**Kick-off: measuring robot for car-body panels**

Press shops and body shops want panels checked beside the line instead of in a distant measuring room. We will build them a six-axis arm with a stripe-light 3D scanner, complete with its pedestal. Plan for 300 a year.

**Arm**
- Payload 20 kg at the flange, scanner included. Reach 1,811 mm to the wrist centre.
- Permitted load moments on the last three axes: 44, 44 and 22 N m.
- Axis speeds from base to flange: 195, 175, 180, 360, 360 and 550°/s.
- The base axis turns at least 300°.
- Returns to a taught view within ±0.1 mm.

**Scanner**
- Measures at 700 to 900 mm from its lenses, and also finds reference marks over the whole panel.
- No wider than 700 mm, so that it passes through door openings.
- Optical modules may be bought.

**Installation**
- Stands on at most 450 x 450 mm of floor, held by M20 anchors.
- Shoulder axis 800 to 1,050 mm above the floor, to suit our panel fixtures.
- Complete machine at most 400 kg, for the customers' lifting gear.
- The existing control cabinet supplies 200 V three-phase servo power and 24 V for brakes. The measuring computer supplies 24 V and Ethernet.

**Environment and safety**
- Arm IP54. The scanner works in clean air, and IP20 is enough.
- ISO 10218-1 applies. After a crash into the end of travel on a main axis, only cheap parts should need renewal.

**Cables and service**
- No cable may hang beside the forearm, where it could catch a panel.
- The scanner's lead twists all day. It must be replaceable on site without opening a gearbox.

**Cost**
- Works cost at most €60,000 with optics, and tooling at most €300,000 in all.

Processes and suppliers are open.

The designer's answer:

**What the stretched arm asks of the shoulder**

The arm stretched out level is the case that sizes the J2 and J3 drives. I put the shoulder 150 mm ahead of the base axis, make the upper arm 790 mm, and run the forearm's line 250 mm above the elbow and 835 mm out to the wrist centre: 150 + 790 + √(250² + 835²) = 1,811.6 mm. The 250 mm rise leaves the forearm's axis open behind the elbow. An in-line elbow would put the J3 drive across that axis, where I want cables.

With 20 kg at the flange, the payload alone loads J2 with 20 × 9.81 × 1.76 = 345 N m. With the links I estimate 1,040 to 1,090 N m. An 8.6 N m motor through 161 to 1 at 80% gives 1,108, and I rate it at 1,100. On that estimate no balancer is needed, but the links must be weighed to confirm it, and there is no weight to give away. If only 20 kg of the upper arm is casting, iron with the same walls would add 33 kg at 0.4 m, or 130 N m, and J2 would be over its rating. The arm is therefore cast in A356 aluminium from the shoulder outward. A fork-shaped upper arm loses for the same reason: a second cheek of 10 kg costs 39 N m. One hollow beam on the robot's right leaves the J2 axis free for the motor on the left, and its outer face free for cables.

J3 carries 190 N m from the payload and about 390 to 400 in all. Its 3.8 N m motor gives 3.8 × 140 × 0.8 = 426, and the reducer limits that to 412. J1 lifts nothing. It turns about 160 kg m² at full stretch, and 980 N m brings that to 195°/s in about 0.6 s.

These three axes get bought cycloidal reducers. A planetary box with 3 arcminutes of play would let the wrist float 1.6 mm at full reach. The cycloidal units also bring their own main bearings. J1's is hollow, with a cable tube of 60 mm bore through it.

Base and turret sit where weight doesn't load J2, so they are iron: grey for the base, ductile for the turret, whose cast lugs take the blows of J2's stop pin. The pedestal is welded plate, 404 x 370 mm and 404 high, with a 20 mm floor and 8 mm walls. It needs no pattern. J2's peak of 2,750 N m alone, over 290 mm between anchor rows, pulls 4.7 kN on each of two anchors. With the arm over a corner, one anchor takes 6.4 kN. The arm's sideways forces add to that, and dead weight helps. The anchors must be chosen for these loads, for a blow on J2's stop and for your floor.

**Stops that bend**

J1, J2 and J3 each have a stop 2° past their travel. A rigid stop would pass a crash on to the reducer, so I use soft S355 pieces that bend and are renewed: a bolted dog on J1, pressed pins on J2 and J3. J2's peak puts 2,750 / 0.142 = 19.4 kN on its pin. The lug's draft makes the far end of the pin touch first, 78 mm from the 30 mm neck, which becomes fully plastic at 30³/6 × 335 / 78 = 19.3 kN, as S355 bar more than 40 mm thick is only good for 335 MPa. The drive's peak can therefore just bend it. Once the pin has bent by the 1.5° of draft, the lever falls to 54 mm and the force rises to 27.9 kN. The neck's outer fibres yield earlier, at about 11 kN, so even a lesser blow can leave the pin bent, and it must then be renewed.

**A wrist with a cable through it**

The scanner's lead may not hang outside, so it must pass through the wrist. I keep a 50 mm passage on the forearm's axis and carry the wrist on one side of it. Motors on the wrist axes would either fill the passage or stand 120 mm out sideways. They lie in the forearm instead, under a long cover, and drive forward by shafts.

J4, J5 and J6 each have the same 0.4 kW motor and main pinion bearings, because the cost aim favours one set of parts. J4 and J5 also share their spur pair (19 and 56 teeth). J6 can't, as J5's turns may add to its own in its gearing: with the shared pair the two speeds could sum to only 596°/s, where 910 are asked. So J6 has 26 and 49 teeth, on the same centres. Hypoid pairs follow, because their offset lets the J5 and J6 shafts lie side by side, 48 mm apart, and still drive two gears on the J5 axis. J4 and J5 have 89.9 to 1: 1.27 × 89.9 × 0.65 = 74 N m against 44. J6 has 38.6 to 1 and is rated at 29 against 22. Hypoid and mitre gears come as matched sets from a gear maker, which saves us their tooling. Ground spring-steel shims set these meshes at assembly.

J4's crossed-roller bearing sees about 230 N m from the forearm and 20 kg at the flange. Over its 122.5 mm pitch circle that is 2 × 230 / 0.1225 = 3.8 kN. With 0.4 kN of weight it comes to 4.2 kN, against 50.9 kN static.

**Keeping two cameras still**

Two cameras stand 406 mm apart and toe in by 14°, so their axes cross 814 mm ahead. A blue projector sits between them, and a wide camera on top finds the reference marks. If the plastic shell carried the cameras, 5 K of warming would spread them by 0.17 mm; aluminium gives 0.05. They sit on an aluminium box beam, 50 x 80 x 6 mm, and no camera hangs on the shell.

The wrist's 44 N m sets the head's weight. I estimate 14 kg, 316 mm from the wrist centre: 14 × 9.81 × 0.316 = 43.4 N m. That is why the beam has windows and the 6 mm floor is pocketed to a 2 mm skin. The head draws about 80 W. If its two 60 mm fans reach half their free flow through the slots in the floor, the air warms by about 6 K; that is to be measured.

**Making 300 a year**

The large links are hollow, so they are sand cast with cores, with 1.5° of draft and 3 mm of stock on machined faces. Patterns cost far less than dies for castings this size. Sheet covers, stays and clamps are laser-cut and, where they need it, folded. The scanner's ribbed wings and red hoods are moulded in ABS, because printing such large shells would cost again on every robot. The small carriers that aim lamps and pointers have seats at odd angles, and are sintered in nylon without a mould.

**Fourteen leads**

Fourteen leads rise through J1. Four serve the motors there, and one earths the upper arm. The other nine run under a sheet cover along the upper arm and arch over the elbow, and five of them go on through J4. P-clips hold the leads in the base and on both sides of J4. The scanner's lead is coupled under a hatch in the forearm. The length through the wrist has a plug at each end, and the bracket's 17 x 32 mm slot passes the plug.

**Building and servicing it**

Turret, J1 reducer and base are joined on a bench and bolted to the pedestal. Shoulder, upper arm, elbow and forearm follow. The wrist is built and shimmed on its own bench, then the harness goes in, and the finished scanner last, on two dowels at unequal distances from the bracket's centre. The J4 motor comes off downward. The wrist motors come out through the forearm's cover, with the forearm pointing down so that the oil stays in the wrist.

**What holds and what doesn't**

- Payload 20 kg: to be tested at the flange, missed on J3 with the load further out. With the load at the flange, J2 and J3 are within their ratings on estimated weights. With its centre as far out as 44 N m allows, 224 mm from the wrist centre, each holds 24 N m more: J3 slightly passes its 412, and J2 may pass its 1,100. J3 needs the next larger reducer, for which arm, elbow and stop pin must make room. At about 160 to 1 its motor gives 3.8 × 160 × 0.8 = 486 N m, against 400 + 24 = 424, at 4,800 of 5,000 rpm. J2's sum must then be redone with that reducer's weight, and may ask for a larger motor. The head uses 14 of the 20 kg; a further 20 kg on top of it would overload both.
- Reach: met, 1,811 mm.
- Wrist moments: to be tested. The drives give 74, 74 and 29 N m, but the hypoid teeth await the gear maker's rating. The head's 43.4 of 44 must be confirmed on the scales, with the loop's cover on it.
- Speeds: met by the gearing, with motors at no more than 4,780 of 5,000 and 5,860 of 6,000 rpm. The last is J6's motor when J5 and J6 move together so that their turns add in J6's gearing: at 38.6 to 1 the two speeds may sum to 6,000 / 38.6 × 6 = 932°/s, where 910 are asked. All six motors are rated at 3,000 rpm, so their torque curves must still show that they can drive the loaded arm at full speed.
- Base rotation: met, 340°.
- Repeatability: to be tested.
- Measuring distance: to be tested. The cameras' axes cross at 814 mm, but focus and overlap from 700 to 900 mm must be shown, as must finding reference marks over a whole panel.
- Head width: met, 604 mm.
- Floor area: met, 404 x 370 mm, with holes for M20 anchors. Shoulder height: met, 404 + 525 = 929 mm.
- Mass: met on estimate, 250 + 74 + 14 = 338 kg.
- Supplies: met but for the encoders, which need 5 V, 1.8 A from the cabinet's servo card; you have yet to confirm that it gives this. The motors are for 200 V with 24 V brakes, and the head runs on 24 V and Ethernet.
- IP54: to be tested. Gaskets, shaft seals and split lead seals close the arm; the head is IP20.
- ISO 10218-1 and cheap renewal after a crash: to be tested. Every motor has a brake, and the stops' strengths are hand sums. The energy that J2's and J3's pins must take up in a crash at full speed and load has still to be worked out; if it is too much for them, pins and lugs must grow.
- Cable beside the forearm: missed when the wrist folds, otherwise to be tested. The scanner's lead crosses the last 220 mm to the wrist in the open, within the wrist arm's height. From the bracket it loops out behind the head, and a folded wrist can bring that loop beside the forearm. A smooth cover on the head must enclose the loop closely, and weigh no more than the wrist's last 0.6 N m allow.
- Lead replacement: met for the length through the wrist, from the hatch. The rest lies in the harness; replacing it on site is to be tested.
- Cost and tooling: not costed; both must be added up from suppliers' prices before release. Shared wrist motors and bearings, sand patterns, bought gear sets and printed carriers serve them.

Three more weak spots stay open. The wide head has about 1.7 kg m² at the wrist, where I allow 1.04 at full acceleration, so the controller must be set to 60% of the wrist's full acceleration. Its interference check also keeps J5 from folding the head onto the forearm beyond about 110°, an angle to be checked again with the loop's cover on. I have yet to ask you whether your panels can be measured within both limits. The J4 hypoid pinion relies on several teeth sharing the load, which the gear maker's rating must confirm; otherwise that pair must be made larger.

The model that follows still has the smaller J3 reducer and the bare loop of lead behind the head. Both hold up its release, because your brief isn't met with them, and so does J2's new sum.

design.py (build123d, millimetres) builds the pieces and their assembly, and ends with product, the parts list, where each made piece names the folder of its shop programs. Its other words: bodies: what moves as one, the first standing still; joins: how the copies of a body hold; joints: a tree, each at 0 in the pose drawn; couples: gears, screws, belts and cables; cables: drawn only; order: each copy with the way it comes from, and how far; show: about six seconds of the product at work; stands: false if it is held, hung or bolted down; mounted: what a wall, door or bench holds; yearly: how many are made in a year; spec: the ratings, loads, sizes and flows of such a product; drives: what moves each axis; tools: tool points with their payload; unit: two parts of one bought reducer or screw; tolerances: datums, sizes and fits that matter, by piece. Part 1 of 6:

FILE: design.py
"""Six-axis hollow-wrist arm (20 kg, 1811 mm reach) with a stripe-light 3D scanner, on its pedestal."""

import math
from functools import cache

from build123d import *


# ---- Axes. Each link is drawn in its own frame: x forward, y to the robot's left, z up, with all axes at zero.
SHOULDER_X, SHOULDER_Z, UPPER_ARM, ELBOW_RISE, FOREARM, WRIST = 150, 525, 790, 250, 835, 100
POSE = {"J1": 83, "J2": -14.5, "J3": 76, "J4": -3, "J5": -117, "J6": 51.5}
TRAVEL = {"J1": (-170, 170), "J2": (-100, 160), "J3": (-210, 85), "J4": (-200, 200), "J5": (-140, 140), "J6": (-270, 270)}
OVERRUN = 2  # degrees from each end of J1's, J2's and J3's travel to its stop

# ---- Shop sizes
DRAFT = math.tan(math.radians(1.5))
MOULD_DRAFT = math.tan(math.radians(0.7))
SHUT_OFF = 3.5  # degrees off the pull, where a mould's cavity closes on its core
COVE = 1.5  # radius in the inside corners of mouldings
STOCK = 3  # on cast faces that are machined
SLIP = 0.02  # off the radius of a pilot that slides into its H7 seat
PRESS = 0.04  # on the radius of a turned press fit
TIGHT = 0.005  # on the radius of a ball bearing's seat, N7 and k5
HARD_GRIP = 0.04  # off the diameter of a seat in aluminium for a drawn-cup needle bearing, so that it holds when warm
PIN_GRIP = 0.03  # on the radius of a stop pin's shank
GRIP = 0.02  # off the diameter of a seat in aluminium for an NKX bearing, N6, and of the hole that keeps a dowel whose other hole is open
LEAD = 0.5  # lead-in chamfer
DOWEL_ZONE = 0.02  # diameter of the zone that a dowel hole's axis lies in
BREAK = 0.3  # off milled edges that a hand meets; the programs cut it, and it is not drawn
SHIM, SHIM_STRIP = 0.5, 0.7  # nominal, and as cut; each shim is ground to the size measured at assembly, within 0.002
PRELOAD = 0.015  # on a pinion's shim, which presses its two thrust bearings together with about 1 kN
NIP = 0.03  # by which a clamped collar or spigot is left proud when it is faced to fit
SQUEEZED = 0.8  # of an O-ring's cord or a gasket's thickness, as fitted
RUBBER_FIT = 0.15  # on the radius of a shaft seal's seat and lip, DIN 3760
PITCH = {3: 0.5, 4: 0.7, 5: 0.8, 6: 1, 8: 1.25, 10: 1.5, 12: 1.75, 16: 2}
CLEAR = {3: 3.4, 4: 4.5, 5: 5.5, 6: 6.6, 8: 9, 10: 11, 12: 13.5, 16: 18}
SINK = {3: 6.5, 4: 8, 5: 9.5, 6: 11, 8: 14.5, 10: 17.5, 12: 20, 16: 34}
PLUG_PITCH = 1.5
PLUG = {12: (17, 10.5), 16: (21, 10.5)}  # DIN 908 thread: collar, length of the 12 mm shank below its sealing ring

# ---- Pedestal; z = 0 is the robot's mounting face
PED_W, PED_D, PED_H, PED_WALL, PED_TOP, PED_FLOOR = 404, 370, 404, 8, 25, 20
PED_EDGE = 0.5  # ground off the top's rim and the four upright corners
PED_SKIM = 0.4  # ground off the top plate after welding
PED_HATCH, PED_WINDOW, PED_WINDOW_Z = 260, (220, 160), 130  # for the welder, and for a spanner on the floor anchors
ANCHOR_INSET = 40  # from the outside of the walls

# ---- Base
FOOT, FOOT_T, FOOT_RELIEF, FOOT_PAD, FOOT_LEAN, FOOT_BOLTS, FOOT_SEAT = 343, 18, 4, 102, 2.5, 300, 16
FOOT_DOWELS = (232, 320)
CONE_R0, CONE_R1, CONE_TOP, BASE_WALL, DECK_Z0, DECK_Z1 = 184, 150, 238, 12, 219, 244
PANEL_W, PANEL_H, PANEL_Z, PANEL_T, GASKET_T = 160, 176, 104, 3, 1  # connector plate
GASKET_GAP = SQUEEZED * GASKET_T
PANEL_SCREWS, PANEL_WINDOW = [(u, v) for u in (-73, 0, 73) for v in (-81, 0, 81) if u or v], (130, 148)
SOCKETS = [(0, -46), (-38, 38)]  # power, with a finger's room beside its plug's levers, and encoders
POWER_FLANGE, POWER_HOLES, POWER_CUTOUT = (113, 43), (103, 32), (82, 35)  # heavy-duty bulkhead housing size 16B
SOCKET_HOLES, SOCKET_D = 39.7, 41  # MIL-DTL-5015 shell size 28
BATTERY_AT, BATTERY_EARS, TOOL_SOCKET_AT = (31, 54), 70, (31, 18)
SHELF_V, SHELF_HALF, SHELF_DEPTH, SHELF_SCREWS = -15, 40, 76, [(-12, 0), (12, 0)]  # the harness stay on the plate's back
SHELF_CLIPS, SHELF_CLIP_DEPTH = {"power": 20, "signal": -31}, 65  # the clips' screws
SOLE_D, SOLE_Z, SOLE_BOLTS, LEDGE_R, LEDGE_Z = 316, 7, 300, 142, 22  # the cover under the base
STOP_R, STOP_BOSS_R, STOP_SCREW_L = 136, 16, 35
DOG_T, DOG_FOOT, DOG_SUNK, DOG_HALF, DOG_SCREWS, DOG_ROOT, DOG_TIP = 20, 22, 20, 43, 64, 28, 18
EARTH_ANGLE, EARTH_R, ARM_EARTH = 100, 85, (19, 190)

# ---- J1: hollow cycloidal reducer, carrier on the base, case under the turret
J1_CASE_D, J1_CASE_Z, J1_PILOT, J1_CASE_BOLTS = 250, 247, 204, 228
J1_CARRIER_D, J1_CARRIER_Z, J1_CARRIER_BOLTS, J1_RATIO = 190, 238, 150, 36.75
J1_TUBE_D, J1_TUBE_BORE, J1_TUBE_Z, J1_TUBE_FLANGE, J1_TUBE_BOLTS = 70, 60, 222, 96, 83
J1_MODULE, J1_PINION_TEETH, J1_WHEEL_TEETH, J1_WHEEL_Z, J1_WHEEL_W, J1_WHEEL_BORE, J1_WHEEL_BOLTS = 2, 24, 96, 352, 20, 84, 104
J1_MOTOR_Y = J1_MODULE * (J1_PINION_TEETH + J1_WHEEL_TEETH) / 2
J1_BEARING_Z, J1_SEAL_Z, J1_COLLAR_Z, J1_COLLAR_HALF, J1_COLLAR_BORE = 378, 399, 420, 46, J1_TUBE_D + 6

# ---- Turret
SKIRT_R, TURRET_Z0, SKIRT_Z, TURRET_Z1, BARREL_R, BARREL_FLANGE_R = 150, 312, 345, 402, 113, 119
J2_FLANGE_Y, SHROUD_Y, J2_MOTOR_Y, TURRET_PAD_Y = -96, -110, 20, -152
SKIRT_ROWS = [(304, SKIRT_R, 197, -66, 90), (SKIRT_Z, SKIRT_R, 197, -66, 90), (372, 126, 196, -62, 86), (410, 112, 130, -30, 30)]  # z, radius, nose x, its right and left y
HOUSING = [(60, 340, 8), (176, 340, 4)]  # x, z, radius: the neck below the barrel
NECK_ROOM = [(60, 272), (178, 272), (178, 365), (198, 418), (70, 424), (70, 392), (130, 388), (130, 296), (60, 296)]  # cored from below
WEB, WEB_Y = [(-92, 346, 4), (110, 346, 4), (110, 480, 4), (-22, 450, 24), (-54, 390, 30)], (-96, -64)  # the buttress behind the barrel
GUARD = [(168, 390, 5), (212, 392, 20), (260, 490, 20), (260, 596, 30), (228, 628, 30), (168, 634, 5)]
GUARD_END, GUARD_WALL, GUARD_FLANGE, GUARD_SCREWS = 205, 14, 12, [(232, 525), (188, 606), (188, 432)]
GUARD_HOLES = [(62, 545), (62, 448)]
HOOD_HALF, HOOD_TOP, HOOD_HEM, HOOD_T, HOOD_SCREWS = 40, 555, 475, 4, [(-90, 23), (-72, 23)]
HOOD_HOLES = [(-50, z) for z in (498, 518, 538)]
STAY_SCREWS, STAY_X, STAY_END, STAY_T = [(50, 328), (-25, 328)], -64, -255, 6
INDEX_X, INDEX_Y, INDEX_H, INDEX_SCREWS = (-28, 46), -148, 24, [(-16, -137), (34, -137)]
TURRET_JIG_HOLES = [(-120, -72), (-105, 92), (160, 70)]

# ---- J2: cycloidal reducer, case on the turret, carrier on the upper arm
J2_CASE_D, J2_BODY_D, J2_CARRIER_D, J2_CASE_BOLTS, J2_CARRIER_Y, J2_RATIO, CASE_FLANGE = 221, 180, 160, 200, -152, 161, 22
HUB_GROUPS, HUB_STEP, HUB_OUTER_R, HUB_INNER_R, HUB_THIRD_R, HUB_SEAT_Y = (32, 152, 272), 18, 66, 42, 62, -177

# ---- Upper arm; z runs from J2 to J3
ARM_FACE_Y, ARM_PARTING, ARM_BACK_Y, HUB_R, POCKET_R, POCKET_TOP = -121, -150, -255, 111, 80, 84
ARM_ROWS = [(-125, 101, 75, 855, 60), (-150, 102, 76, 866, 60), (-182, 101, 75, 865, 59), (-232, 99, 73, 778, 36), (-255, 94, 56, 728, 14)]  # y, hub radius, half width, nose z, nose radius
ARM_RIM = [(-204, -125), (-243, 85), (-258, 118)]  # y, z: the slope of the hub's rim
ARM_WALL = 13
ARM_WINDOWS = [(300, 70), (510, 70)]  # core windows under the cable cover: z, length
ARM_JIG_HOLES = [(x, z) for x in (-41, 41) for z in (186, 642)]  # bolt the casting to the machine's table, and drain it
COVER_Z0, COVER_Z1, COVER_HALF, COVER_HAT, COVER_H, SHEET = 172, 656, 52, 27, 32, 2
COVER_SCREWS = [(x, z) for x in (-41, 41) for z in (218, 608)]
CLAMP_Z, CLAMP_L, CLAMP_HALF, CLAMP_H, CLAMP_SCREWS, CLAMP_TIES = (134, 694), 72, 29, 44, [(-14, -10), (10, -10)], (2, 27)
CLAMP_HOLES, HUB_DRAIN = [(x, -24) for x in (-19, -11, 11, 19)], (-222, 62)

# ---- J3: cycloidal reducer, case on the upper arm, carrier on the elbow
J3_CASE_D, J3_BODY_D, J3_CARRIER_D, J3_CASE_BOLTS, J3_CARRIER_BOLTS, J3_CARRIER_Y, J3_MOTOR_Y, J3_RATIO = 150, 122, 112, 136, 96, -72, -40, 140
J3_SEAT_Y, J3_WASHER, J3_PIN, J3_PIN_OUT, J3_PIN_CIRCLE = -52, (8.4, 16, 1.6), (10, 30), 12, 90

STOP_PINS = {"J2": (48, 60, 30, 26, 54, 24, 12), "J3": (28, 48, 20, 16, 31, 10, 8)}  # shank, its length, neck at the root and at the lug, lever, nose, puller's thread
STOP_COLLAR_D, STOP_COLLAR_L, STOP_COLLAR_WEB = 28, 18, 2.5  # spreads J3's blow over the aluminium lug
J2_STOP_R, J2_STOP_Y = 142, WEB_Y[0]
J3_STOP_R, J3_STOP_ANGLE, J3_STOP_Y, J3_LUG_Y = 92, 28, -101, -98

# ---- Elbow casing; x runs along the forearm
ELBOW_SIDE = [(-105, -80, 30), (88, -80, 8), (186, 72, 8), (186, 120, 6), (-62, 120, 10), (-105, 72, 10)]
ELBOW_FACE_Y, TUB_X, TUB_Y, COLUMN_Z = -76, 68, 40, 118
CASE_X0, CASE_X1, CASE_X2 = 57, 150, 194
ELBOW_JIG_HOLES = [(-80, 140), (80, 140)]  # through the ribs, to bolt the casting down on its front face
CASE_FULL, CASE_NOSE = (103, 41), (87, 32)  # the gear case's octagon: half across flats, half a flat
ELBOW_RIBS, ELBOW_BOSSES, ELBOW_PAD, ELBOW_PAD_Y = [(62, 95), (133, 152)], [(-60, 110), (9, 112)], [(82, 140), (82, 160)], -104
TOP_TAPS, TOP_PAD_X, TOP_PAD_Y, TOP_PAD_Z = [(x, y) for x in (68, 112) for y in (-25, 25)], 121, 34, ELBOW_RISE + CASE_FULL[0] + 4
ELBOW_STAY_SCREWS, TRAY_SCREWS = [(162, 82), (162, 62)], [(-44, 0), (20, 0)]
TRAY = (-76, 80, -50, 110, -146)  # x0, x1, y0, y1, bottom
TRAY_SEAM, TRAY_TABS, TRAY_TAB_W = 8, (-9, -97), 12  # the seam on its side: how far in from the edge; x of the lower tab, z of the front one
SHIELD = (112, -35, 86, -62, 33)  # x0, y0, y1, z0, z1
SHIELD_SCREWS = [(24, 100), (58, 100)]
ELBOW_CLIP_SCREW, ELBOW_CLIP_ANGLE = (45, 109), 45  # on the rim of the J3 motor's tub

# ---- J4: spur pair, hypoid set, crossed-roller bearing
J4_BEARING_X, J4_INNER_BOLTS, J4_OUTER_BOLTS, J4_PINION_AT = 168, 97, 148, (117, 28)
J4_HOLDER_Z, J4_HOLDER, J4_COLLAR = 106, 22, 54
PASSAGE, J4_TUBE_D, J4_TUBE_SEAT = 50, 60, 58
REAR_D, REAR_T, REAR_PILOT, REAR_BOLTS = 198, 5, 176, 188
GEARBOX, GEARBOX_H, GEARBOX_GRIP, GEARBOX_SCREWS = (85, 184, -18, 74), 60, 55, [(120, -10), (172, -10), (172, 66), (102, 66)]
GEARBOX_BEVEL = 28  # off the corner that passes the boss of J3's stop pin

# ---- The spur pairs and pinion bearings of J4, J5 and J6
MODULE, PINION_TEETH, WHEEL_TEETH, WHEEL_L, SMALL_SHAFT = 0.8, 19, 56, 14, 10
PINION_HUB_D, PINION_HUB_L, PINION_NECK_D, PINION_W, PINION_L, PINION_BORE_L, PINION_KEYWAY_L, PINION_SEAT = 18, 20, 12.8, 13, 42, 17, 14, 37  # its teeth overhang the motor's shaft, beyond a neck for the hob
CENTRES = MODULE * (PINION_TEETH + WHEEL_TEETH) / 2
SPURS = {"J4": (PINION_TEETH, WHEEL_TEETH), "J5": (PINION_TEETH, WHEEL_TEETH), "J6": (26, 49)}  # all on the same centres; J5's turns add to J6's, whose motor needs the lower ratio
HOLDER_D, HOLDER_BORE, COLLAR_T, END_WASHER = 32, 16, 4, {4: 2.5, 6: 4}
RACE_D, CUP_D, THRUST_D, THRUST_WASHER, THRUST_T, CUP_L = 17, 26, 30, 2.7, 9, 16  # NKX 17
TAIL_D, TAIL_SEAT, TAIL_L = 12, 18, 12  # HK 1212
SHAFT_COLLAR_D, SHAFT_COLLAR_T = 24, 8
THRUST_STACK = 2 * THRUST_T + SHIM + SHAFT_COLLAR_T  # from the holder's end to the shoulder in the casting
STARTS, THREAD_R, FLANK, HYPOID_PLAY = 2, 6.5, math.tan(math.radians(25)), 0.01  # the hypoid pinion's teeth, its pitch radius, its flanks, and the backlash as lapped and shimmed
KEYS = {10: (3, 3, 1.8, 10), 16: (5, 5, 3, 20), 24: (8, 7, 4, 32)}  # DIN 6885 by shaft: width, height, seat depth, length

# ---- Forearm; x from the J3 plane
NECK_X, FLARE_X, FRONT_X, SPIGOT_D, FOREARM_BACK, FOREARM_WALL = 196, 376, 615, 110, 57, 6
FOREARM_ROWS = [(192, -62, -28, 60), (215, -63, -28, 61), (238, -68, -29, 62.5), (261, -84, -38, 65), (284, -109, -60, 68.5), (307, -129, -85, 72),
                (330, -140, -102, 74), (353, -144.5, -107.5, 74.7), (FLARE_X, -145, -108, 74.8)]  # x, crown y, eaves y, half height
CROWN_Y, EAVES_Y, HALF_H = FOREARM_ROWS[-1][1:]
LID_Y, LID_X, LID_SEAT = -106, 550, 5
LID_SCREWS = [(x, s * z) for x, z in [(348, 65), (413, 66.5), (480, 66.5), (543, 66.5)] for s in (1, -1)]
LID_REAR_SCREWS, LID_CROWN_SCREW = [(320, 31), (320, -31)], [(542, 0)]
LID_FLAT, LID_FLAT_W, LID_FLAT_DEPTH = (395, 560), 30, 1  # along its crown
LID_GRIPS = [(LID_SCREWS, LID_SEAT), (LID_REAR_SCREWS, 18), (LID_CROWN_SCREW, 33)]
BAY = [(533, -61.5, 4), (533, 61.5, 4), (368, 61.5, 20), (332, 22, 12), (332, -22, 12), (368, -61.5, 20)]
HATCH_AT, HATCH, HATCH_Z = (516, -8), (102, 96), 72.5
HATCH_WINDOW = (72, 54)
LEAD_SEAL_D, LEAD_SEAL_T, LEAD_SEAL_RIB, NECK_WALL = 54, 12, 1.8, 12  # the rubber inserts that close the motor bay's ends
BUNDLE_Y, COUPLING_X, FOREARM_CLIPS = 22, 495, {18: 352, 14: 472}  # the leads' way through the motor bay; each clip by its bore, with its x
WRIST_SCREWS, WRIST_DOWELS, CROWN_SCREWS = [(y, z) for y in (-30, 12) for z in (-60, 60)], [(-9, 60), (-9, -60)], [(-118, 56), (-118, -56)]
MOTOR_X, BULKHEAD_X, MOTOR_Z, HOLDER_X, WRIST_HOLDER, WRIST_SHAFTS = 536, 553, 30.5, 584, 162, [(-101, 28), (-103.5, -20)]
GEAR_ROOM, GASKET_BAND = [(-41.5, -62, 6), (-41.5, 62, 6), (-101, 62, 6), (-129, 36, 10), (-129, -28, 10), (-103, -62, 6)], 4
WRIST_COLLAR, HOLDER_TAIL, KEEPER_T, KEEPER_SCREWS, OIL_WAY = 38, 24, 8, [(-99, -46), (-87, 3), (-90, 51), (-116, 5)], (-84, -55)

# ---- Wrist arm and its cover
WRIST_INNER_Y, WRIST_BOSS_Y, DOME_X, WRIST_FLANGE_X, WRIST_FLANGE_Y, GUSSET_X = -72, -62, 824, 638, 26, 725
SEAM_X, SEAM_ANGLE, FLAT_X, FLAT_ANGLE = 718, 18, 815, 25
WRIST_WALLS = (645, 724)  # the hollow between the two walls that carry the pinions
CAP_SCREWS = [(34, 26), (27, 8), (33, -24), (110, 62), (110, -62), (153, 52), (153, -52), (181, 20), (181, -20)]  # along the seam's plane, z
CAP_SEAT, CAP_EDGE, CAP_PLUG, CAP_PLUG_SEAT, CAP_ROOM = 4, 1, (90, 41), 9.5, (121, 0, 52)
PLUG_ROOM_D, PLUG_ROOM_DEPTH = 18, 3  # through the gasket and into the arm, for the end of the oil plug

# ---- J5 and J6
J5_BEARING_Y, J5_INNER_BOLTS, J5_OUTER_BOLTS, J5_WEB = -72, 45, 83, 4
HUB_Y, HUB_D, HUB_PILOT, HUB_BOLTS, HUB_ANGLES = -52, 116, 96, 106, (60, 108, 156, 204, 252, 300)
HUB_DOWEL_ANGLES, J5_PIN_CIRCLE, BEVEL_ANGLES = (84, 276), 28, (45, 90, 135, 225, 270, 315)
HOUSING_D, HOUSING_X0, HOUSING_X1, J6_BEARING_X, RETAINER_BOLTS = 120, 20, 86, 71, 110
LUG_X, LUG_HALF, LUG_Z, LUG_SCREWS = 42, 29, 73, [(y, z) for y in (-21, -7, 7, 21) for z in (-66, 66)]
BEVEL_R, BEVEL_FACE, BEVEL_TEETH = 43, 5, 43
FLANGE_D, FLANGE_BOLTS, BEVEL_BOLTS = 80, 66, 60
FLANGE_SPIGOT, BEVEL_SPIGOT = 8, 4  # 1 apart in the 13 wide bearing, so that the screws clamp its ring with any shim
SPLINE_D, SPLINE_MODULE, SPLINE_TEETH = 14, 0.8, 16  # DIN 5480
J6_HUB, J6_END, J6_WEB = 94, 116, 4  # the ring gear's hub and the floor of its splined bore, from the wrist centre
HYPOIDS = {"J4": (1.3, 61, J4_PINION_AT[1], 56, 70), "J5": (1.1, 61, WRIST_SHAFTS[0][1], 37, 46),
           "J6": (1.15, 41, -WRIST_SHAFTS[1][1], 26.5, 33)}  # axial module, teeth, offset, inner and outer radius of the ring's teeth
HYPOID_RATIO = {axis: teeth / STARTS for axis, (_, teeth, *_) in HYPOIDS.items()}

# ---- Lubricant ports. Grease is pumped through each reducer from one side to the other; the two oil baths are drained by turning their port down.
J1_PORT, J2_PORT_Y, J3_PORT_Y, J4_PORT, WRIST_PORT, HOUSING_PORT = (-80, -30), -190, -214, (128, 0), (599, -58), (61, 0)
J1_OUTLET, J2_OUTLET, J3_OUTLET, J3_OUTLET_Z = (-153, 229.5), (SHOULDER_X, SHOULDER_Z + 77), (0, -63), -77

# ---- Servo motors by frame size: pilot, its height, bolt circle, screw, shaft, shaft length, end thread, then how far flange, stator, brake and encoder reach back
MOTORS = {130: (110, 5, 145, 8, 24, 48, 6, 14, 140, 185, 225), 90: (80, 3, 100, 6, 16, 40, 5, 10, 115, 155, 190), 60: (50, 3, 70, 4, 10, 20, 4, 8, 68, 98, 120)}
MOTOR_SOCKETS = {130: [((-12, 80, -113), (0, 0, 1), 23), ((21, 75, -197), (0, 0, 1), 10)], 90: [((0, 57, -100), (0, 1, 0), 16), ((20, 53, -165), (0, 0, 1), 10)],
                 60: [((-10, 39, -44), (0, 0, -1), 12), ((8, 34, -109), (0, 1, 0), 10)]}  # power and encoder: place, way out, thread

# ---- Rubber-lined P-clips with a 12 mm band, by bore: from the bundle's axis to the M5 screw, whose head must pass the loop
CLIPS, CLIP_W, CLIP_T, CLIP_LINER, CLIP_GRIP = {14: 14, 18: 16, 25: 20}, 12, 0.8, 1.5, 1.8

# ---- Scanner; x across, it looks toward -y, z = 0 is its underside
HEAD_CENTRE = (0, -51, 212)  # its centre of mass, from the tool flange
BRACKET_H, BRACKET_TILT, BRACKET_D, BRACKET_FOOT, BRACKET_BORE, BRACKET_GRIP, BRACKET_PORT = 132, 12, 84, 101, 32, 52, 32
PORT_W, PORT_L, M12_D, M12_L = 17, 32, 15, 45  # the bracket's cable port, and the body of the plug that goes round its corner
SHOE, SHOE_T, SHOE_BOLTS, SHOE_SCREWS = (-65, 65, -80, 55), 10, 50, (108, 88)
SHOE_DOWELS = [(34, 0), (-26, 0)]  # through bracket, shoe and floor; unequal, so that the head fits one way only
PLATE_T, WING_H, HUMP_H, SHELL, MIDDLE, SILL = 6, 162, 182, 3, 62, 72
WING = [(MIDDLE, -192), (280, -174), (293, -112), (302, 2), (204, 14), (204, 66), (166, 72), (166, 160), (MIDDLE, 160)]
WING_NOOKS = (4, 6)  # its two hollow corners
HUMP_X, HUMP_Y, CHIN_Y, THROAT_Y = 199, -122, -142, -75
HUMP = [(MIDDLE, HUMP_Y), (HUMP_X, HUMP_Y), (HUMP_X, 62), (162, 68), (162, 160), WING[-1]]
ROOF_Z, ROOF_LIP, ROOF_SCREWS = HUMP_H - SHELL - 0.3, 21, [(x, -88) for x in (-28, 28)]  # the roof's underside is screwed to a lip of the front plate, beneath the bridge
HOOD_NOSE, HOOD_WALL, FUNNEL_Y, LENS_SEAT = (273, -197), 2.5, -162, 50.3
HOOD_PLAN = [(MIDDLE + 2, WING[0][1] - 1), HOOD_NOSE, (279, -174), (294, -100), (MIDDLE + 0.5, -100)]
BEHIND_HOOD = [(0, HUMP_Y + 1), (HUMP_X - 1, HUMP_Y + 1), (HUMP_X, HUMP_Y + 9), (360, HUMP_Y + 9), (360, 0), (0, 0)]
RIB_PITCH, RIB_GAP, RIB_DEPTH, RIB_SPANS = 11, 4, 1, [(-166, -3), (18, 61), (76, 154)]
WINDOW_X, WINDOW, LENS_AT, TOE_IN = 208, (96, 58), (203, -175, 119), 14
LAMP_AT, POINTER_AT, PROJECTOR_Z = (165, 42), (66, 50), 123  # along the wing's front from its inner edge, z
POINTER_HOLES = (16, (20, 200))  # the two small holes beside it: radius, angles
GRILLE_AT, GRILLE, GRILLE_H = (144, 6), (100, 106), 10
FAN_AT, WING_WELLS, MIDDLE_SCREWS = (136, -2), [(92, -150), (260, -136), (180, 42)], [(x, y) for y in (-124, 142) for x in (-50, 0, 50)]
LIGHT_DEPTH, SWITCH_AT, SWITCH_EARS = 18, (-115, 35), 78
FIELD = (0, LENS_AT[1] - LENS_AT[0] / math.tan(math.radians(TOE_IN)), LENS_AT[2])  # where the cameras' axes cross; lamps and pointers are aimed there
LIGHTS = {"Marker lamp": (LAMP_AT, 39, 34, 30, 8.5), "Laser pointer": (POINTER_AT, 16, 14, 12, 5)}  # place, window, head, thread, how far the head's shoulder lies behind the window
CARRIER_T, CARRIER_SEAT, CARRIER_PLAY, LIGHT_HEAD = 2.5, 5, 0.4, 4
POCKET_SKIN = 2  # left under the pockets that keep the head within the wrist's 44 N m
FLOOR_WING_POCKETS = [[(102, -182), (250, -170), (250, -88), (102, -88)], [(172, -84), (288, -84), (294, -4), (172, 10)]]
FLOOR_POCKETS = [(73, 137, -6, 153), (-159, -68, 64, 153), (-58, 57, 54, 128), (-44, 44, -108, -12), (-44, 44, 12, 50)]
BEAM_L, BEAM_W, BEAM_H, BEAM_WALL, BEAM_Y, BEAM_Z, BEAM_FEET = 510, 50, 80, 6, -44, 10, [(-150, -57), (150, -57), (90, -31)]
BEAM_WINDOW, BEAM_PITCH, BEAM_WINDOWS = (56, 56), 70, 7
MOUNT_T, MOUNT_CAMERA, MOUNT_BEAM, PROJECTOR_EARS = 7, [(-14, 80), (14, 80)], [(0, 124), (0, 148)], [(x, y) for x in (-53, 53) for y in (-45, -29)]
CAMERA_PINS, MOUNT_DOWELS = [(0, 72), (0, 106)], [(-14, 130), (14, 130)]  # fix the toe-in
BOARD_AT, BOARD, BOARD_HOLES, BOARD_T = (105, 75, PLATE_T + 10), (90, 70), (80, 60), 1.6
BOARD_SOCKETS = {"supply": (-24, 28), "trigger": (2, 28), "fans": (24, 28), "projector": (-28, -27), "cameras": (-14, -27), "lamps": (0, -27), "pointers": (14, -27), "flashes": (28, -27)}
HEAD_SOCKET, RISER_AT = (0, 36), (48, -63)
BRIDGE, BRIDGE_Y, BRIDGE_Z, BRIDGE_GRIP = (262, 58), -79, HUMP_H + 1, 11
POST_D, POST_WALL, POST_L, BRIDGE_POSTS = 16, 4, BRIDGE_Z - BEAM_Z - BEAM_H, [(120, -59), (-120, -59)]  # carry the bridge on the beam, clear of the shell
TOP_AT, TOP_TILT, TOP_FLOOR, TOP_FRAME, TOP_LID = (0, -135, 199), 5, 8, 58, 10
TOP_PLAN = [(-110, 0), (-41, -36), (41, -36), (110, 0), (110, 180), (-110, 180)]
TOP_POSTS, TOP_SCREWS, TOP_CAMERA_SCREWS, TOP_CABLE = [(x, y) for x in (-101, 101) for y in (100, 171)], [(x, y) for x in (-70, 70) for y in (40, 68)], [(-20, 100), (20, 100)], (48, 71)
TOP_RIM, TOP_BAY, TOP_RIB, TOP_RIBS = 14, 44, 2, 3  # the ribbed underside of the lid
BRIDGE_POCKETS = [(-111, -77), (-63, 37), (77, 111)]  # clear of the cable way
TOP_POCKETS = [(-94, 94, 112, 173), (-62, 37, 45, 76), (-94, -28, 82, 109), (28, 94, 82, 109), (-103, -77, 35, 76), (77, 103, 35, 76)]
FLASH_PANES = [(14, 29, 12, 38), (46, 39, 44, 24), (46, 17, 44, 12)]  # along the slanted front, z, width, height


# ======== Sketching and features ========

FEATURES = []  # the machined features of the pieces built so far, in order; the machining programs are written from them


class Side:
    """A face to sketch on: sizes run along u and v, and n points out of the metal."""

    def __init__(self, origin, u, v, n):
        self.origin, self.u, self.v, self.n = (Vector(a) for a in (origin, u, v, n))

    def point(self, a, b, h=0):
        return self.origin + self.u * a + self.v * b + self.n * h

    def lifted(self, h):
        return Side(self.point(0, 0, h), self.u, self.v, self.n)

    def drawn(self, way):
        """The same face, for features that run askew to it, along a mould's slide."""
        return Side(self.origin, self.u, self.v, way)

    def places(self, spots, h=0):
        return [Plane(self.point(a, b, h), x_dir=self.u, z_dir=self.n).location for a, b in spots]

    def place(self, spot=(0, 0), h=0):
        return self.places([spot], h)[0]


def side(way, at=0):
    """The face that looks along an axis ("-Y") at that coordinate; its sizes are the other two coordinates."""
    axes = {"X": Vector(1, 0, 0), "Y": Vector(0, 1, 0), "Z": Vector(0, 0, 1)}
    n = axes.pop(way[1])
    return Side(n * at, *axes.values(), n if way[0] == "+" else -n)


def side_of(location, way=1):
    plane = Plane(location)
    return Side(plane.origin, plane.x_dir, plane.y_dir, plane.z_dir * way)


XY, XZ, YZ, CENTRE = side("+Z"), side("+Y"), side("+X"), [(0, 0)]


def polar(r, angles, at=(0, 0)):
    return [(at[0] + r * math.cos(math.radians(a)), at[1] + r * math.sin(math.radians(a))) for a in angles]


def bolt_circle(d, count, start=0, at=(0, 0)):
    return polar(d / 2, [start + k * 360 / count for k in range(count)], at)


def four(w, h, at=(0, 0)):
    return [(at[0] + a * w / 2, at[1] + b * h / 2) for a, b in ((-1, -1), (1, -1), (1, 1), (-1, 1))]


def corners(points, radius=0):
    """An outline from its corners (u, v, radius). An outline is a list of discs (u, v, r) that a belt runs round, anticlockwise; r < 0 is a hollow."""
    points = [(*p, radius)[:3] for p in points]
    if sum(a[0] * b[1] - b[0] * a[1] for a, b in zip(points, points[1:] + points[:1])) < 0:
        points.reverse()
    discs = []
    for before, (u, v, r), after in zip(points[-1:] + points, points, points[1:] + points[:1]):
        a, b = ((Vector(*p[:2]) - Vector(u, v)).normalized() for p in (before, after))
        centre = Vector(u, v) + (a + b) * (r / abs(a.cross(b).Z) if r else 0)
        discs.append((centre.X, centre.Y, math.copysign(r, b.cross(a).Z)))
    return discs


def rect(u0, u1, v0, v1, r=0):
    return corners([(u0, v0), (u1, v0), (u1, v1), (u0, v1)], r)


def plate(w, h, r=0, at=(0, 0)):
    return corners(four(w, h, at), r)


def inset(points, by):
    """The corners of a polygon whose sides are moved inward."""
    return [(u, v) if math.copysign(1, r) > 0 else (2 * p[0] - u, 2 * p[1] - v) for (u, v, r), p in zip(corners(points, by), corners(points))]


def grown(discs, by):
    return [(u, v, r + by) for u, v, r in discs]


def belt(discs):
    """The outline's arcs (start, middle, end) and lines (start, end)."""
    ways = [math.atan2(b[1] - a[1], b[0] - a[0]) - math.acos((a[2] - b[2]) / math.dist(a[:2], b[:2])) for a, b in zip(discs, discs[1:] + discs[:1])]
    on = lambda disc, way: (disc[0] + disc[2] * math.cos(way), disc[1] + disc[2] * math.sin(way))
    runs = []
    for disc, after, come, go in zip(discs, discs[1:] + discs[:1], ways[-1:] + ways, ways):
        if disc[2]:
            turn = (go - come) % math.tau if disc[2] > 0 else -((come - go) % math.tau)
            runs.append((on(disc, come), on(disc, come + turn / 2), on(disc, go)))
        runs.append((on(disc, go), on(after, go)))
    return runs


def sketch_runs(on, runs, h=0):
    edges = [(Edge.make_line if len(run) == 2 else Edge.make_three_point_arc)(*(on.point(*p, h) for p in run)) for run in runs]
    return Face(Wire(edges))


def sketch(on, discs, h=0):
    if len(discs) == 1:
        return Face(Wire.make_circle(discs[0][2], Plane(on.point(*discs[0][:2], h), x_dir=on.u, z_dir=on.u.cross(on.v))))
    return sketch_runs(on, belt(discs), h)


def pad(on, discs, h0, h1, mode=Mode.ADD):
    extrude(sketch(on, discs, h0), amount=h1 - h0, dir=on.n, mode=mode)


def cut(on, outlines, h0, h1):
    extrude([sketch(on, discs, h0) for discs in outlines], amount=h1 - h0, dir=on.n, mode=Mode.SUBTRACT)


def lofted(on, rows, edge=0):
    """A solid through outlines at heights (h, outline), with the edges of its ends rounded."""
    solid = Solid.make_loft([sketch(on, discs, h).outer_wire() for h, discs in rows], ruled=True)
    ends = solid.faces().sort_by(Axis(on.origin, on.n))
    return solid.fillet(edge, [*ends[0].edges(), *ends[-1].edges()]) if edge else solid


def drafted(on, discs, h0, h1, parting=0, edge=0):
    """A cast block from h0 to h1 that is fullest at the parting, or at its end nearer to it."""
    full = min(max(parting, h0), h1)
    return lofted(on, [(h, grown(discs, -abs(h - full) * DRAFT)) for h in sorted({h0, full, h1})], edge)


def tapered(points, z0, z1, wall=0, radius=0):
    """A moulded block on a plan that is given at z = 0, less a wall."""
    return lofted(XY, [(z, corners(inset(points, wall + z * MOULD_DRAFT), radius)) for z in (z0, z1)])


def coved(block, open_toward, radius=COVE):
    """A moulding's hollow, with all edges rounded but those of its open end."""
    mouth = block.faces().sort_by(Axis((0, 0, 0), open_toward))[-1]
    return block.fillet(radius, block.edges() - mouth.edges())


def broken(profile):
    """A profile of (r, z) in which (r, z, c) is a corner with a chamfer."""
    points = []
    for before, p, after in zip(profile[-1:] + profile, profile, profile[1:] + profile[:1]):
        points += [tuple(p[i] + (q[i] - p[i]) * p[2] / math.dist(p[:2], q[:2]) for i in (0, 1)) for q in (before, after)] if len(p) > 2 else [p]
    return points


def spin(profile, on=XY, at=(0, 0), mode=Mode.ADD):
    """Revolves a profile of (r, h) about the normal of a face."""
    section = Face(Wire.make_polygon([on.point(at[0] + r, at[1], h) for r, h in broken(profile)]))
    revolve(section, Axis(on.point(*at), on.n), mode=mode)


def turned(profile):
    FEATURES.append(dict(kind="turn", profile=broken(profile)))
    spin(profile)


def necked(r, z0, z1):
    FEATURES.append(dict(kind="neck", r=r, z0=z0, z1=z1))
    spin([(r, z0), (2 * r, z0), (2 * r, z1), (r, z1)], mode=Mode.SUBTRACT)


def sunk(on, spots, profile):
    tool = Solid.revolve(Face(Wire.make_polygon([(r, 0, h) for r, h in profile])), 360, Axis.Z)
    add([at * tool for at in on.places(spots)], mode=Mode.SUBTRACT)


def faced(name, on, boss=None):
    """Takes off all that stands above the face, but for a round boss (diameter, height)."""
    FEATURES.append(dict(kind="face", name=name, on=on, boss=boss))
    r, h = (boss[0] / 2, boss[1]) if boss else (0, 0)
    sunk(on, CENTRE, [(r, 0), (1200, 0), (1200, 80), *([(r - LEAD, 80), (r - LEAD, h), (r, h - LEAD)] if boss else [(0, 80)])])


def pocket(name, on, discs, depth=0, above=0):
    FEATURES.append(dict(kind="pocket", name=name, on=on, discs=discs, depth=depth, above=above))
    cut(on, [discs], -depth, above)


def profiled(name, on, discs, depth):
    """A block whose outline is milled."""
    FEATURES.append(dict(kind="profile", name=name, on=on, discs=discs, depth=depth))
    pad(on, discs, -depth, 0)


def bored(name, on, spots, d, depth, above=0, lead=LEAD):
    FEATURES.append(dict(kind="bore", name=name, on=on, spots=spots, d=d, depth=depth, above=above, lead=0 if above else lead))
    mouth = [(d / 2, -lead), (d / 2 + lead, 0)] if lead and not above else [(d / 2, above)]
    sunk(on, spots, [(0, -depth), (d / 2, -depth), *mouth, (0, above)])


def line_bored(name, on, spots, d, depth):
    """A seat too deep for an end mill: opened with a flat drill, then bored or honed."""
    FEATURES.append(dict(kind="deep_bore", name=name, on=on, spots=spots, d=d, depth=depth))
    sunk(on, spots, [(0, -depth), (d / 2, -depth), (d / 2, 0), (0, 0)])


def ring_seat(name, on, spots, bore, cord):
    """A step for an O-ring, which the mating face squeezes."""
    bored(f"{name}, O-ring seat", on, spots, bore + 2.5 * cord, SQUEEZED * cord, lead=0)


def back_seat(name, on, spots, bore, cord):
    """A step for an O-ring at the far end of a bore, cut through the bore."""
    d, depth = bore + 2.5 * cord, SQUEEZED * cord
    FEATURES.append(dict(kind="back_bore", name=f"{name}, O-ring seat", on=on, spots=spots, d=d, depth=depth))
    sunk(on, spots, [(0, 0), (d / 2, 0), (d / 2, depth), (0, depth)])


def sealed(name, on, spots, d, depth, cord):
    """A pilot bore with an O-ring at its mouth."""
    ring_seat(name, on, spots, round(d), cord)
    bored(name, on.lifted(-SQUEEZED * cord), spots, d, depth - SQUEEZED * cord)


def drilled(name, on, spots, d, depth):
    FEATURES.append(dict(kind="drill", name=name, on=on, spots=spots, d=d, depth=depth))
    sunk(on, spots, [(0, -depth - 0.18 * d), (d / 2, -depth), (d / 2, 0), (0, 0)])


def spotfaced(name, on, spots, d, above):
    FEATURES.append(dict(kind="spotface", name=name, on=on, spots=spots, d=d, depth=0, above=above))
    sunk(on, spots, [(0, 0), (d / 2, 0), (d / 2, above), (0, above)])


def screw_holes(name, seat, spots, m, grip, above=0):
    """Clearance holes under the face that the heads bear on, counterbored where metal stands above it."""
    if above:
        spotfaced(name, seat, spots, SINK[m], above)
    drilled(name, seat, spots, CLEAR[m], grip + 0.5)


def tapped(name, on, spots, m, depth, pitch=None, hole=None):
    pitch = pitch or PITCH[m]
    core, hole = round(m - pitch, 1), hole or depth + 2 * pitch
    FEATURES.append(dict(kind="tap", name=name, on=on, spots=spots, d=m, depth=depth, pitch=pitch, core=core, hole=hole))
    sunk(on, spots, [(0, -hole - 0.18 * core), (core / 2, -hole), (core / 2, -depth), (m / 2, -depth), (m / 2, 0), (0, 0)])


def reamed(name, on, spots, d, depth, chip_room=1):
    core, hole = round(d - 0.2, 1), depth + chip_room
    FEATURES.append(dict(kind="ream", name=name, on=on, spots=spots, d=d, depth=depth, core=core, hole=hole))
    sunk(on, spots, [(0, -hole - 0.18 * core), (core / 2, -hole)] + [(core / 2, -depth)] * bool(chip_room) + [(d / 2, -depth), (d / 2, 0), (0, 0)])


def port(name, seat, spot, m, above, hole):
    """A lubricant port for a DIN 908 plug."""
    spotfaced(name, seat, [spot], PLUG[m][0] + 3, above)
    tapped(name, seat, [spot], m, min(hole - 3.5, 17), PLUG_PITCH, hole)


def folded(on, path, h0, h1, t=SHEET):
    """Sheet whose middle follows the path, with an inside radius of one thickness, from h0 to h1 along its bends."""
    FEATURES.append(dict(kind="fold", on=on, path=path, t=t))
    points = [Vector(*p) for p in path]
    ways = [(b - a).normalized() for a, b in zip(points, points[1:])]
    skins = {1: [], -1: []}
    for p, come, go in zip(points, ways[:1] + ways, ways + ways[-1:]):
        left, turn = Vector(0, 0, 1).cross(come + go) * (t / 2 / (1 + come.dot(go))), come.cross(go).Z
        for hand, skin in skins.items():
            skin.append(((p + left * hand).X, (p + left * hand).Y, 0 if abs(turn) < 1e-6 else t if turn * hand > 0 else 2 * t))
    pad(on, corners(skins[1] + skins[-1][::-1]), h0, h1)


def rounds(spots, d):
    return [[(*p, d / 2)] for p in spots]


def slot(a, b, d):
    return [(*a, d / 2), (*b, d / 2)]


def hobbed(module, teeth, z0, z1):
    """Cuts 20 degree involute teeth into a blank; one tooth is centred on +x."""
    backlash = 0.06 * module
    FEATURES.append(dict(kind="hob", module=module, teeth=teeth, z0=z0, z1=z1, backlash=backlash))
    r = module * teeth / 2
    base, root, tip = r * math.cos(math.radians(20)), r - 1.25 * module, r + 1.25 * module
    involute = lambda radius: math.tan(math.acos(min(base / radius, 1))) - math.acos(min(base / radius, 1))
    half = lambda radius: math.degrees((math.pi * module / 2 - backlash) / (2 * r) + involute(r) - involute(radius))
    start, gaps = max(base, r - module), []
    for k in range(teeth):
        near = lambda radius, more=0: polar(radius, [k * 360 / teeth + half(radius) + more])[0]
        far = lambda radius, more=0: polar(radius, [(k + 1) * 360 / teeth - half(radius) - more])[0]
        toe = math.degrees(0.1 * module / root)
        gaps.append(sketch_runs(XY, [(near(root, toe), near(start)), (near(start), near(r), near(tip)), (near(tip), far(tip)), (far(tip), far(r), far(start)),
                                     (far(start), far(root, toe)), (far(root, toe), near(root, toe))], z0))
    extrude(gaps, amount=z1 - z0, dir=(0, 0, 1), mode=Mode.SUBTRACT)


def keyway(bore, z0, z1):
    w, h, seat, _ = KEYS[bore]
    reach = bore / 2 + h - seat + 0.2
    FEATURES.append(dict(kind="broach", w=w, to=reach, z0=z0, z1=z1))
    cut(XY, [rect(0, reach, -w / 2, w / 2)], z0, z1)


def key_seat(shaft, z):
    w, _, seat, length = KEYS[shaft]
    cut(YZ, [slot((0, z - (length - w) / 2), (0, z + (length - w) / 2), w)], shaft / 2 - seat, shaft)


def octagon(half, flat, at=(0, 0)):
    quarter = [(half, -flat), (half, flat), (flat, half), (-flat, half)]
    return [(at[0] + s * u, at[1] + s * v) for s in (1, -1) for u, v in quarter]


def stop_face(angle, hand, radii, at, d, behind=0):
    """Corners of the face on which a pin of diameter d lands at that angle about a joint; hand 1 if the lug lies at greater angles."""
    return [polar(hand * (d / 2 + behind), [angle + 90], *polar(r, [angle], at))[0] for r in radii]


def stop_reach(axis):
    """From a stop pin's foot to where the lug meets it."""
    _, seat, root, _, lever, *_ = STOP_PINS[axis]
    return seat + root / 10 + lever


def clip_height(bore):
    return bore / 2 + CLIP_LINER + CLIP_T


# ======== Faces and hole patterns that two pieces share ========

J2_AT = (SHOULDER_X, SHOULDER_Z)
J3_AT, J4_AT, J5_AT = (0, UPPER_ARM), (0, ELBOW_RISE), (FOREARM, 0)
J4_MOTOR_AT = (J4_PINION_AT[0] + CENTRES, J4_PINION_AT[1])
WRIST_MOTORS = [(y + math.sqrt(CENTRES**2 - (MOTOR_Z - abs(z)) ** 2), math.copysign(MOTOR_Z, z)) for y, z in WRIST_SHAFTS]
PANEL = Pos(-FOOT / 2, 0, FOOT_RELIEF) * Rot(0, FOOT_LEAN, 0) * Plane((0, 0, PANEL_Z), x_dir=(0, -1, 0), z_dir=(-1, 0, 0)).location
SEAM = Pos(SEAM_X, CROWN_Y, 0) * Rot(0, 0, SEAM_ANGLE) * Rot(90, 0, 0)
FLAT = Pos(FLAT_X, CROWN_Y, 0) * Rot(0, 0, FLAT_ANGLE) * Rot(90, 0, 0)
HEAD = Pos(0, 0, BRACKET_H) * Rot(BRACKET_TILT, 0, 0)
TOP = Pos(TOP_AT) * Rot(TOP_TILT, 0, 0)
CAMERAS = [Pos(s * LENS_AT[0], *LENS_AT[1:]) * Rot(0, 0, -s * TOE_IN) for s in (1, -1)]

FOOT_HOLES = four(FOOT_BOLTS, FOOT_BOLTS)
POWER_SCREWS, SOCKET_SCREWS = four(*POWER_HOLES, SOCKETS[0]), four(SOCKET_HOLES, SOCKET_HOLES, SOCKETS[1])
BATTERY_SCREWS = bolt_circle(BATTERY_EARS, 2, 0, BATTERY_AT)
BASE_JIG_HOLES, SOLE_SCREWS = bolt_circle(216, 4, 45), bolt_circle(SOLE_BOLTS, 12, 15)  # the first hold the base on the mill, and are plugged
DOG_HOLES, EARTH_AT, SWITCH_SCREWS = bolt_circle(DOG_SCREWS, 2, 90, (-STOP_R, 0)), polar(EARTH_R, [EARTH_ANGLE]), bolt_circle(SWITCH_EARS, 2, 0, SWITCH_AT)
J1_CASE_HOLES, J1_CARRIER_HOLES = bolt_circle(J1_CASE_BOLTS, 12, 15), bolt_circle(J1_CARRIER_BOLTS, 9)
J1_TUBE_HOLES, J1_WHEEL_HOLES = bolt_circle(J1_TUBE_BOLTS, 4, 45), bolt_circle(J1_WHEEL_BOLTS, 6)
HUB_HOLES = {10: polar(HUB_OUTER_R, [a + (k - 1.5) * HUB_STEP for a in HUB_GROUPS for k in range(4)]), 12: polar(HUB_INNER_R, HUB_GROUPS), 8: polar(HUB_THIRD_R, [a + 60 for a in HUB_GROUPS])}
J3_CARRIER_HOLES, J3_PINS, J3_STOP_AT = bolt_circle(J3_CARRIER_BOLTS, 8, 22.5), bolt_circle(J3_PIN_CIRCLE, 2), polar(J3_STOP_R, [J3_STOP_ANGLE])[0]
J4_INNER_HOLES, J5_INNER_HOLES = bolt_circle(J4_INNER_BOLTS, 10), bolt_circle(J5_INNER_BOLTS, 8)
PITCH_PLANES = {"J4": Pos(0, 0, J4_BEARING_X - 22 - J4_PINION_AT[0] - THREAD_R), "J5": Pos(0, 0, J5_BEARING_Y - 15 - WRIST_SHAFTS[0][0] - THREAD_R),
                "J6": Pos(0, 0, THREAD_R - WRIST_SHAFTS[1][0]) * Rot(180, 0, 0)}  # on each ring gear, looking toward its pinion
HATCH_SCREWS = four(HATCH[0] - 14, HATCH[1] - 14, HATCH_AT)
HATCH_WAY = plate(*HATCH_WINDOW, 11, (HATCH_AT[0], 0))

WRIST_MOTOR_HOLES = [p for at in WRIST_MOTORS for p in bolt_circle(MOTORS[60][2], 4, 45, at)]
HUB_SCREWS, RETAINER_HOLES = polar(HUB_BOLTS / 2, HUB_ANGLES), bolt_circle(RETAINER_BOLTS, 8, 22.5)
FLANGE_HOLES, FLANGE_DOWEL, BEVEL_HOLES, SHOE_HOLES = bolt_circle(FLANGE_BOLTS, 8, 22.5), [(FLANGE_BOLTS / 2, 0)], polar(BEVEL_BOLTS / 2, BEVEL_ANGLES), bolt_circle(SHOE_BOLTS, 4, 45)
HUB_DOWELS, J5_PINS, BEVEL_PINS = polar(HUB_BOLTS / 2, HUB_DOWEL_ANGLES), bolt_circle(J5_PIN_CIRCLE, 4, 22.5), bolt_circle(BEVEL_BOLTS, 2)
TOP_LENS = (inset(TOP_PLAN, 3)[2][0], TOP_FRAME / 2)


def j2_case_holes(at=(0, 0)):
    return bolt_circle(J2_CASE_BOLTS, 12, 15, at)


def j3_case_holes(at=(0, 0)):
    return bolt_circle(J3_CASE_BOLTS, 12, 15, at)


def motor_holes(size, at=(0, 0)):
    return bolt_circle(MOTORS[size][2], 4, 45, at)


def port_outline(at=(0, 0)):
    return slot(at, (at[0], at[1] + PORT_L - PORT_W), PORT_W)


def upright(a, b, hand=1, lean=MOULD_DRAFT):
    """The drafted wall that stands on the line a to b and looks toward -y; hand -1 is its mirror image."""
    along = (Vector(hand * b[0], b[1]) - Vector(hand * a[0], a[1])).normalized()
    up = (Vector(0, 0, 1) - along.cross(Vector(0, 0, hand)) * lean).normalized()
    return Side((hand * a[0], a[1], 0), along, up, along.cross(up) * hand)


def light_seat(name, hand=1):
    """The shoulder of a lamp or pointer, which looks through its window at the middle of the field."""
    at, *_, back = LIGHTS[name]
    window = upright(*WING[:2], hand).point(*at, -SHELL / 2)
    return Plane(window, z_dir=Vector(FIELD) - window).offset(-back).location


# ======== Pedestal and base ========


def make_pedestal_top():
    with BuildPart() as top:
        pad(XY, plate(PED_W, PED_D, 2), PED_SKIM - PED_TOP, 0)
        chamfer(top.edges().group_by(Axis.Z)[-1], PED_EDGE)
        Hole(PED_HATCH / 2)
        reamed("foot dowels", XY, four(*FOOT_DOWELS)[1::2], 8, 14, chip_room=0)
        tapped("foot bolts", XY, FOOT_HOLES, 16, PED_TOP + 4)
    return top.part


def make_pedestal_floor():
    with BuildPart() as floor:
        pad(XY, plate(PED_W, PED_D, 2), 0, PED_FLOOR)
        with GridLocations(PED_W - 2 * ANCHOR_INSET, PED_D - 2 * ANCHOR_INSET, 2, 2):
            Hole(11)  # M20 floor anchors
    return floor.part


def pedestal_wall(width):
    with BuildPart() as wall:
        with BuildSketch():
            Rectangle(width, PED_H - PED_FLOOR - PED_TOP + PED_SKIM, align=(Align.CENTER, Align.MIN))
        extrude(amount=PED_WALL)
    return wall.part


def make_pedestal_front():
    with BuildPart() as wall:
        add(pedestal_wall(PED_W))
        chamfer(wall.edges().filter_by(Axis.Y).group_by(Axis.Z)[-1], PED_EDGE)
    return wall.part


def make_pedestal_side():
    return pedestal_wall(PED_D - 2 * PED_WALL)


def make_pedestal_back():
    with BuildPart() as wall:
        add(make_pedestal_side())
        cut(XY, [plate(*PED_WINDOW, 30, (0, PED_WINDOW_Z))], 0, PED_WALL)
    return wall.part


def base_body():
    top, lean = DECK_Z1 + STOCK, math.tan(math.radians(FOOT_LEAN))
    with BuildPart() as body:
        spin([(0, FOOT_RELIEF), (CONE_R0 + 2, FOOT_RELIEF), (CONE_R1, CONE_TOP), (CONE_R1 - 6, top), (0, top)])
        pad(XY, plate(FOOT + 10, FOOT + 10), FOOT_RELIEF, FOOT_T)
        add(drafted(XY, rect(-FOOT, -100, -PANEL_W / 2 - 5, PANEL_W / 2 + 5, 10), FOOT_RELIEF + 1, PANEL_Z + PANEL_H / 2 + 8, edge=3))  # connector pad
        add(lofted(XY, [(z, plate(*[FOOT - 2 * (z - FOOT_RELIEF) * lean] * 2, 8)) for z in (FOOT_RELIEF - 1, top + 1)]), mode=Mode.INTERSECT)
        add([drafted(XY, plate(FOOT_PAD, FOOT_PAD, 8, at), -STOCK, FOOT_RELIEF, FOOT_RELIEF) for at in four(*[FOOT - FOOT_PAD - 1] * 2)])
        add(drafted(XY, [(STOP_R, 0, STOP_BOSS_R + 1)], top - 40, top))  # boss for J1's stop screw
    return body.part


def base_core():
    r0, r1 = CONE_R0 - BASE_WALL - 14, CONE_R1 - BASE_WALL
    with BuildPart() as core:
        spin([(0, -30), (LEDGE_R - 3, -30), (LEDGE_R, FOOT_RELIEF), (LEDGE_R, LEDGE_Z), (r0, LEDGE_Z + 12), (r0 - 4, 130), (r1 + 3, DECK_Z0, 10), (31, DECK_Z0), (29, DECK_Z1 + 25), (0, DECK_Z1 + 25)])
        add(drafted(XY, slot((STOP_R, 0), (r0, 0), 2 * STOP_BOSS_R + 4), DECK_Z0 - 26, DECK_Z1, DECK_Z1, edge=5), mode=Mode.SUBTRACT)  # the stop screw's boss
        pad(side_of(PANEL), plate(*PANEL_WINDOW, 8), -40, 5)
    return core.part


def make_base():
    deck, sump, under = side("+Z", DECK_Z1), side("+Z", J1_CARRIER_Z - 2 * SQUEEZED), side("-Z", J1_TUBE_Z)
    with BuildPart() as base:
        add(base_body())
        add(base_core(), mode=Mode.SUBTRACT)
        reamed("foot dowels", side("+Z", FOOT_T), four(*FOOT_DOWELS), 8, FOOT_T + STOCK + 1)
        drilled("fixture holes", side("+Z", DECK_Z1 + STOCK), BASE_JIG_HOLES, 8, DECK_Z1 + STOCK - DECK_Z0 + 1)
        faced("feet", side("-Z"))
        bored("cover seat", side("-Z"), CENTRE, SOLE_D + 2, SOLE_Z, lead=0)
        tapped("cover screws", side("-Z", SOLE_Z), SOLE_SCREWS, 5, 10)
        bored("cable tube seat", under, CENTRE, J1_TUBE_FLANGE + 2, 0, above=5)
        screw_holes("carrier screws", under, J1_CARRIER_HOLES, 12, DECK_Z1 - J1_TUBE_Z, 5)
        ring_seat("cable tube", under, CENTRE, J1_TUBE_D, 2)
        spotfaced("earth lug", under, polar(EARTH_R + 6, [EARTH_ANGLE]), SINK[16], 5)
        tapped("cable tube and earth screws", under, J1_TUBE_HOLES + EARTH_AT, 5, 8)
        faced("deck", deck)
        bored("carrier pilot", deck, CENTRE, J1_CARRIER_D, DECK_Z1 - J1_CARRIER_Z)
        ring_seat("carrier", side("+Z", J1_CARRIER_Z), CENTRE, 96, 2)
        bored("cable tube pilot", sump, CENTRE, J1_TUBE_D, J1_CARRIER_Z - J1_TUBE_Z - 1)
        drilled("grease sump", sump, [(-43, 0)], 6, 7)
        tapped("J1 grease outlet", side("-X", J1_OUTLET[0]), [(0, J1_OUTLET[1])], 12, 15, PLUG_PITCH)
        drilled("grease way", side("-X", J1_OUTLET[0]), [(0, J1_OUTLET[1])], 8, 112)
        screw_holes("foot bolts", side("+Z", FOOT_SEAT), FOOT_HOLES, 16, FOOT_SEAT, 3)
        tapped("J1 stop", deck, [(STOP_R, 0)], 12, STOP_SCREW_L + 3)
        tapped("plugs for the fixture holes", deck, BASE_JIG_HOLES, 12, 13, PLUG_PITCH)
        tapped("connector plate", side_of(PANEL), PANEL_SCREWS, 5, 10)
    return base.part


def make_connector_plate():
    face = XY.lifted(PANEL_T)
    with BuildPart() as panel:
        pad(XY, plate(PANEL_W, PANEL_H, 6), 0, PANEL_T)
        cut(XY, rounds(PANEL_SCREWS, CLEAR[5]) + [plate(*POWER_CUTOUT, 2, SOCKETS[0])] + rounds(SOCKETS[1:], SOCKET_D + 0.5) + rounds([BATTERY_AT], 14) + rounds([TOOL_SOCKET_AT], 12.4), 0, PANEL_T)
        tapped("socket screws", face, SOCKET_SCREWS + BATTERY_SCREWS, 3, PANEL_T + 1.5)
        tapped("power socket screws", face, POWER_SCREWS, 4, PANEL_T + 2)
        tapped("harness stay", face, SHELF_SCREWS, 5, PANEL_T + 2)
    return panel.part


def make_connector_gasket():
    with BuildPart() as gasket:
        with BuildSketch():
            RectangleRounded(PANEL_W, PANEL_H, 6)
            RectangleRounded(*PANEL_WINDOW, 8, mode=Mode.SUBTRACT)
        extrude(amount=GASKET_T)
        with Locations(*PANEL_SCREWS):
            Hole(CLEAR[5] / 2)
    return gasket.part


def make_base_stay():
    """Stands on the connector plate's back. Its two clips take J1's twist and pull off the sockets."""
    with BuildPart() as stay:
        folded(YZ, [(SHELF_SCREWS[0][1] + 8, -PANEL_T / 2), (SHELF_V, -PANEL_T / 2), (SHELF_V, -SHELF_DEPTH)], -SHELF_HALF, SHELF_HALF, PANEL_T)
        cut(XY, rounds(SHELF_SCREWS, CLEAR[5]), -PANEL_T, 0)
        tapped("clip screws", side("+Y", SHELF_V + PANEL_T / 2), [(u, -SHELF_CLIP_DEPTH) for u in SHELF_CLIPS.values()], 5, PANEL_T + 2)
    return stay.part


def make_base_cover():
    with BuildPart() as cover:
        with BuildSketch():
            Circle(SOLE_D / 2)
        extrude(amount=SHEET)
        with Locations(*SOLE_SCREWS):
            Hole(CLEAR[5] / 2)
    return cover.part


def make_base_gasket():
    with BuildPart() as gasket:
        with BuildSketch():
            Circle(SOLE_D / 2)
            Circle(LEDGE_R, mode=Mode.SUBTRACT)
        extrude(amount=GASKET_T)
        with Locations(*SOLE_SCREWS):
            Hole(CLEAR[5] / 2)
    return gasket.part


# ======== J1 and the turret ========


def make_j1_cable_tube():
    r, bore, top = J1_TUBE_D / 2 - SLIP, J1_TUBE_BORE / 2, TURRET_Z1 + 2 - J1_TUBE_Z
    with BuildPart() as tube:
        turned([(bore, -6, 1.5), (J1_TUBE_FLANGE / 2, -6, LEAD), (J1_TUBE_FLANGE / 2, 0, LEAD), (r, 0), (r, top, 1.5), (bore, top, 1.5)])
        screw_holes("flange screws", side("-Z", -6), J1_TUBE_HOLES, 5, 6)
    return tube.part
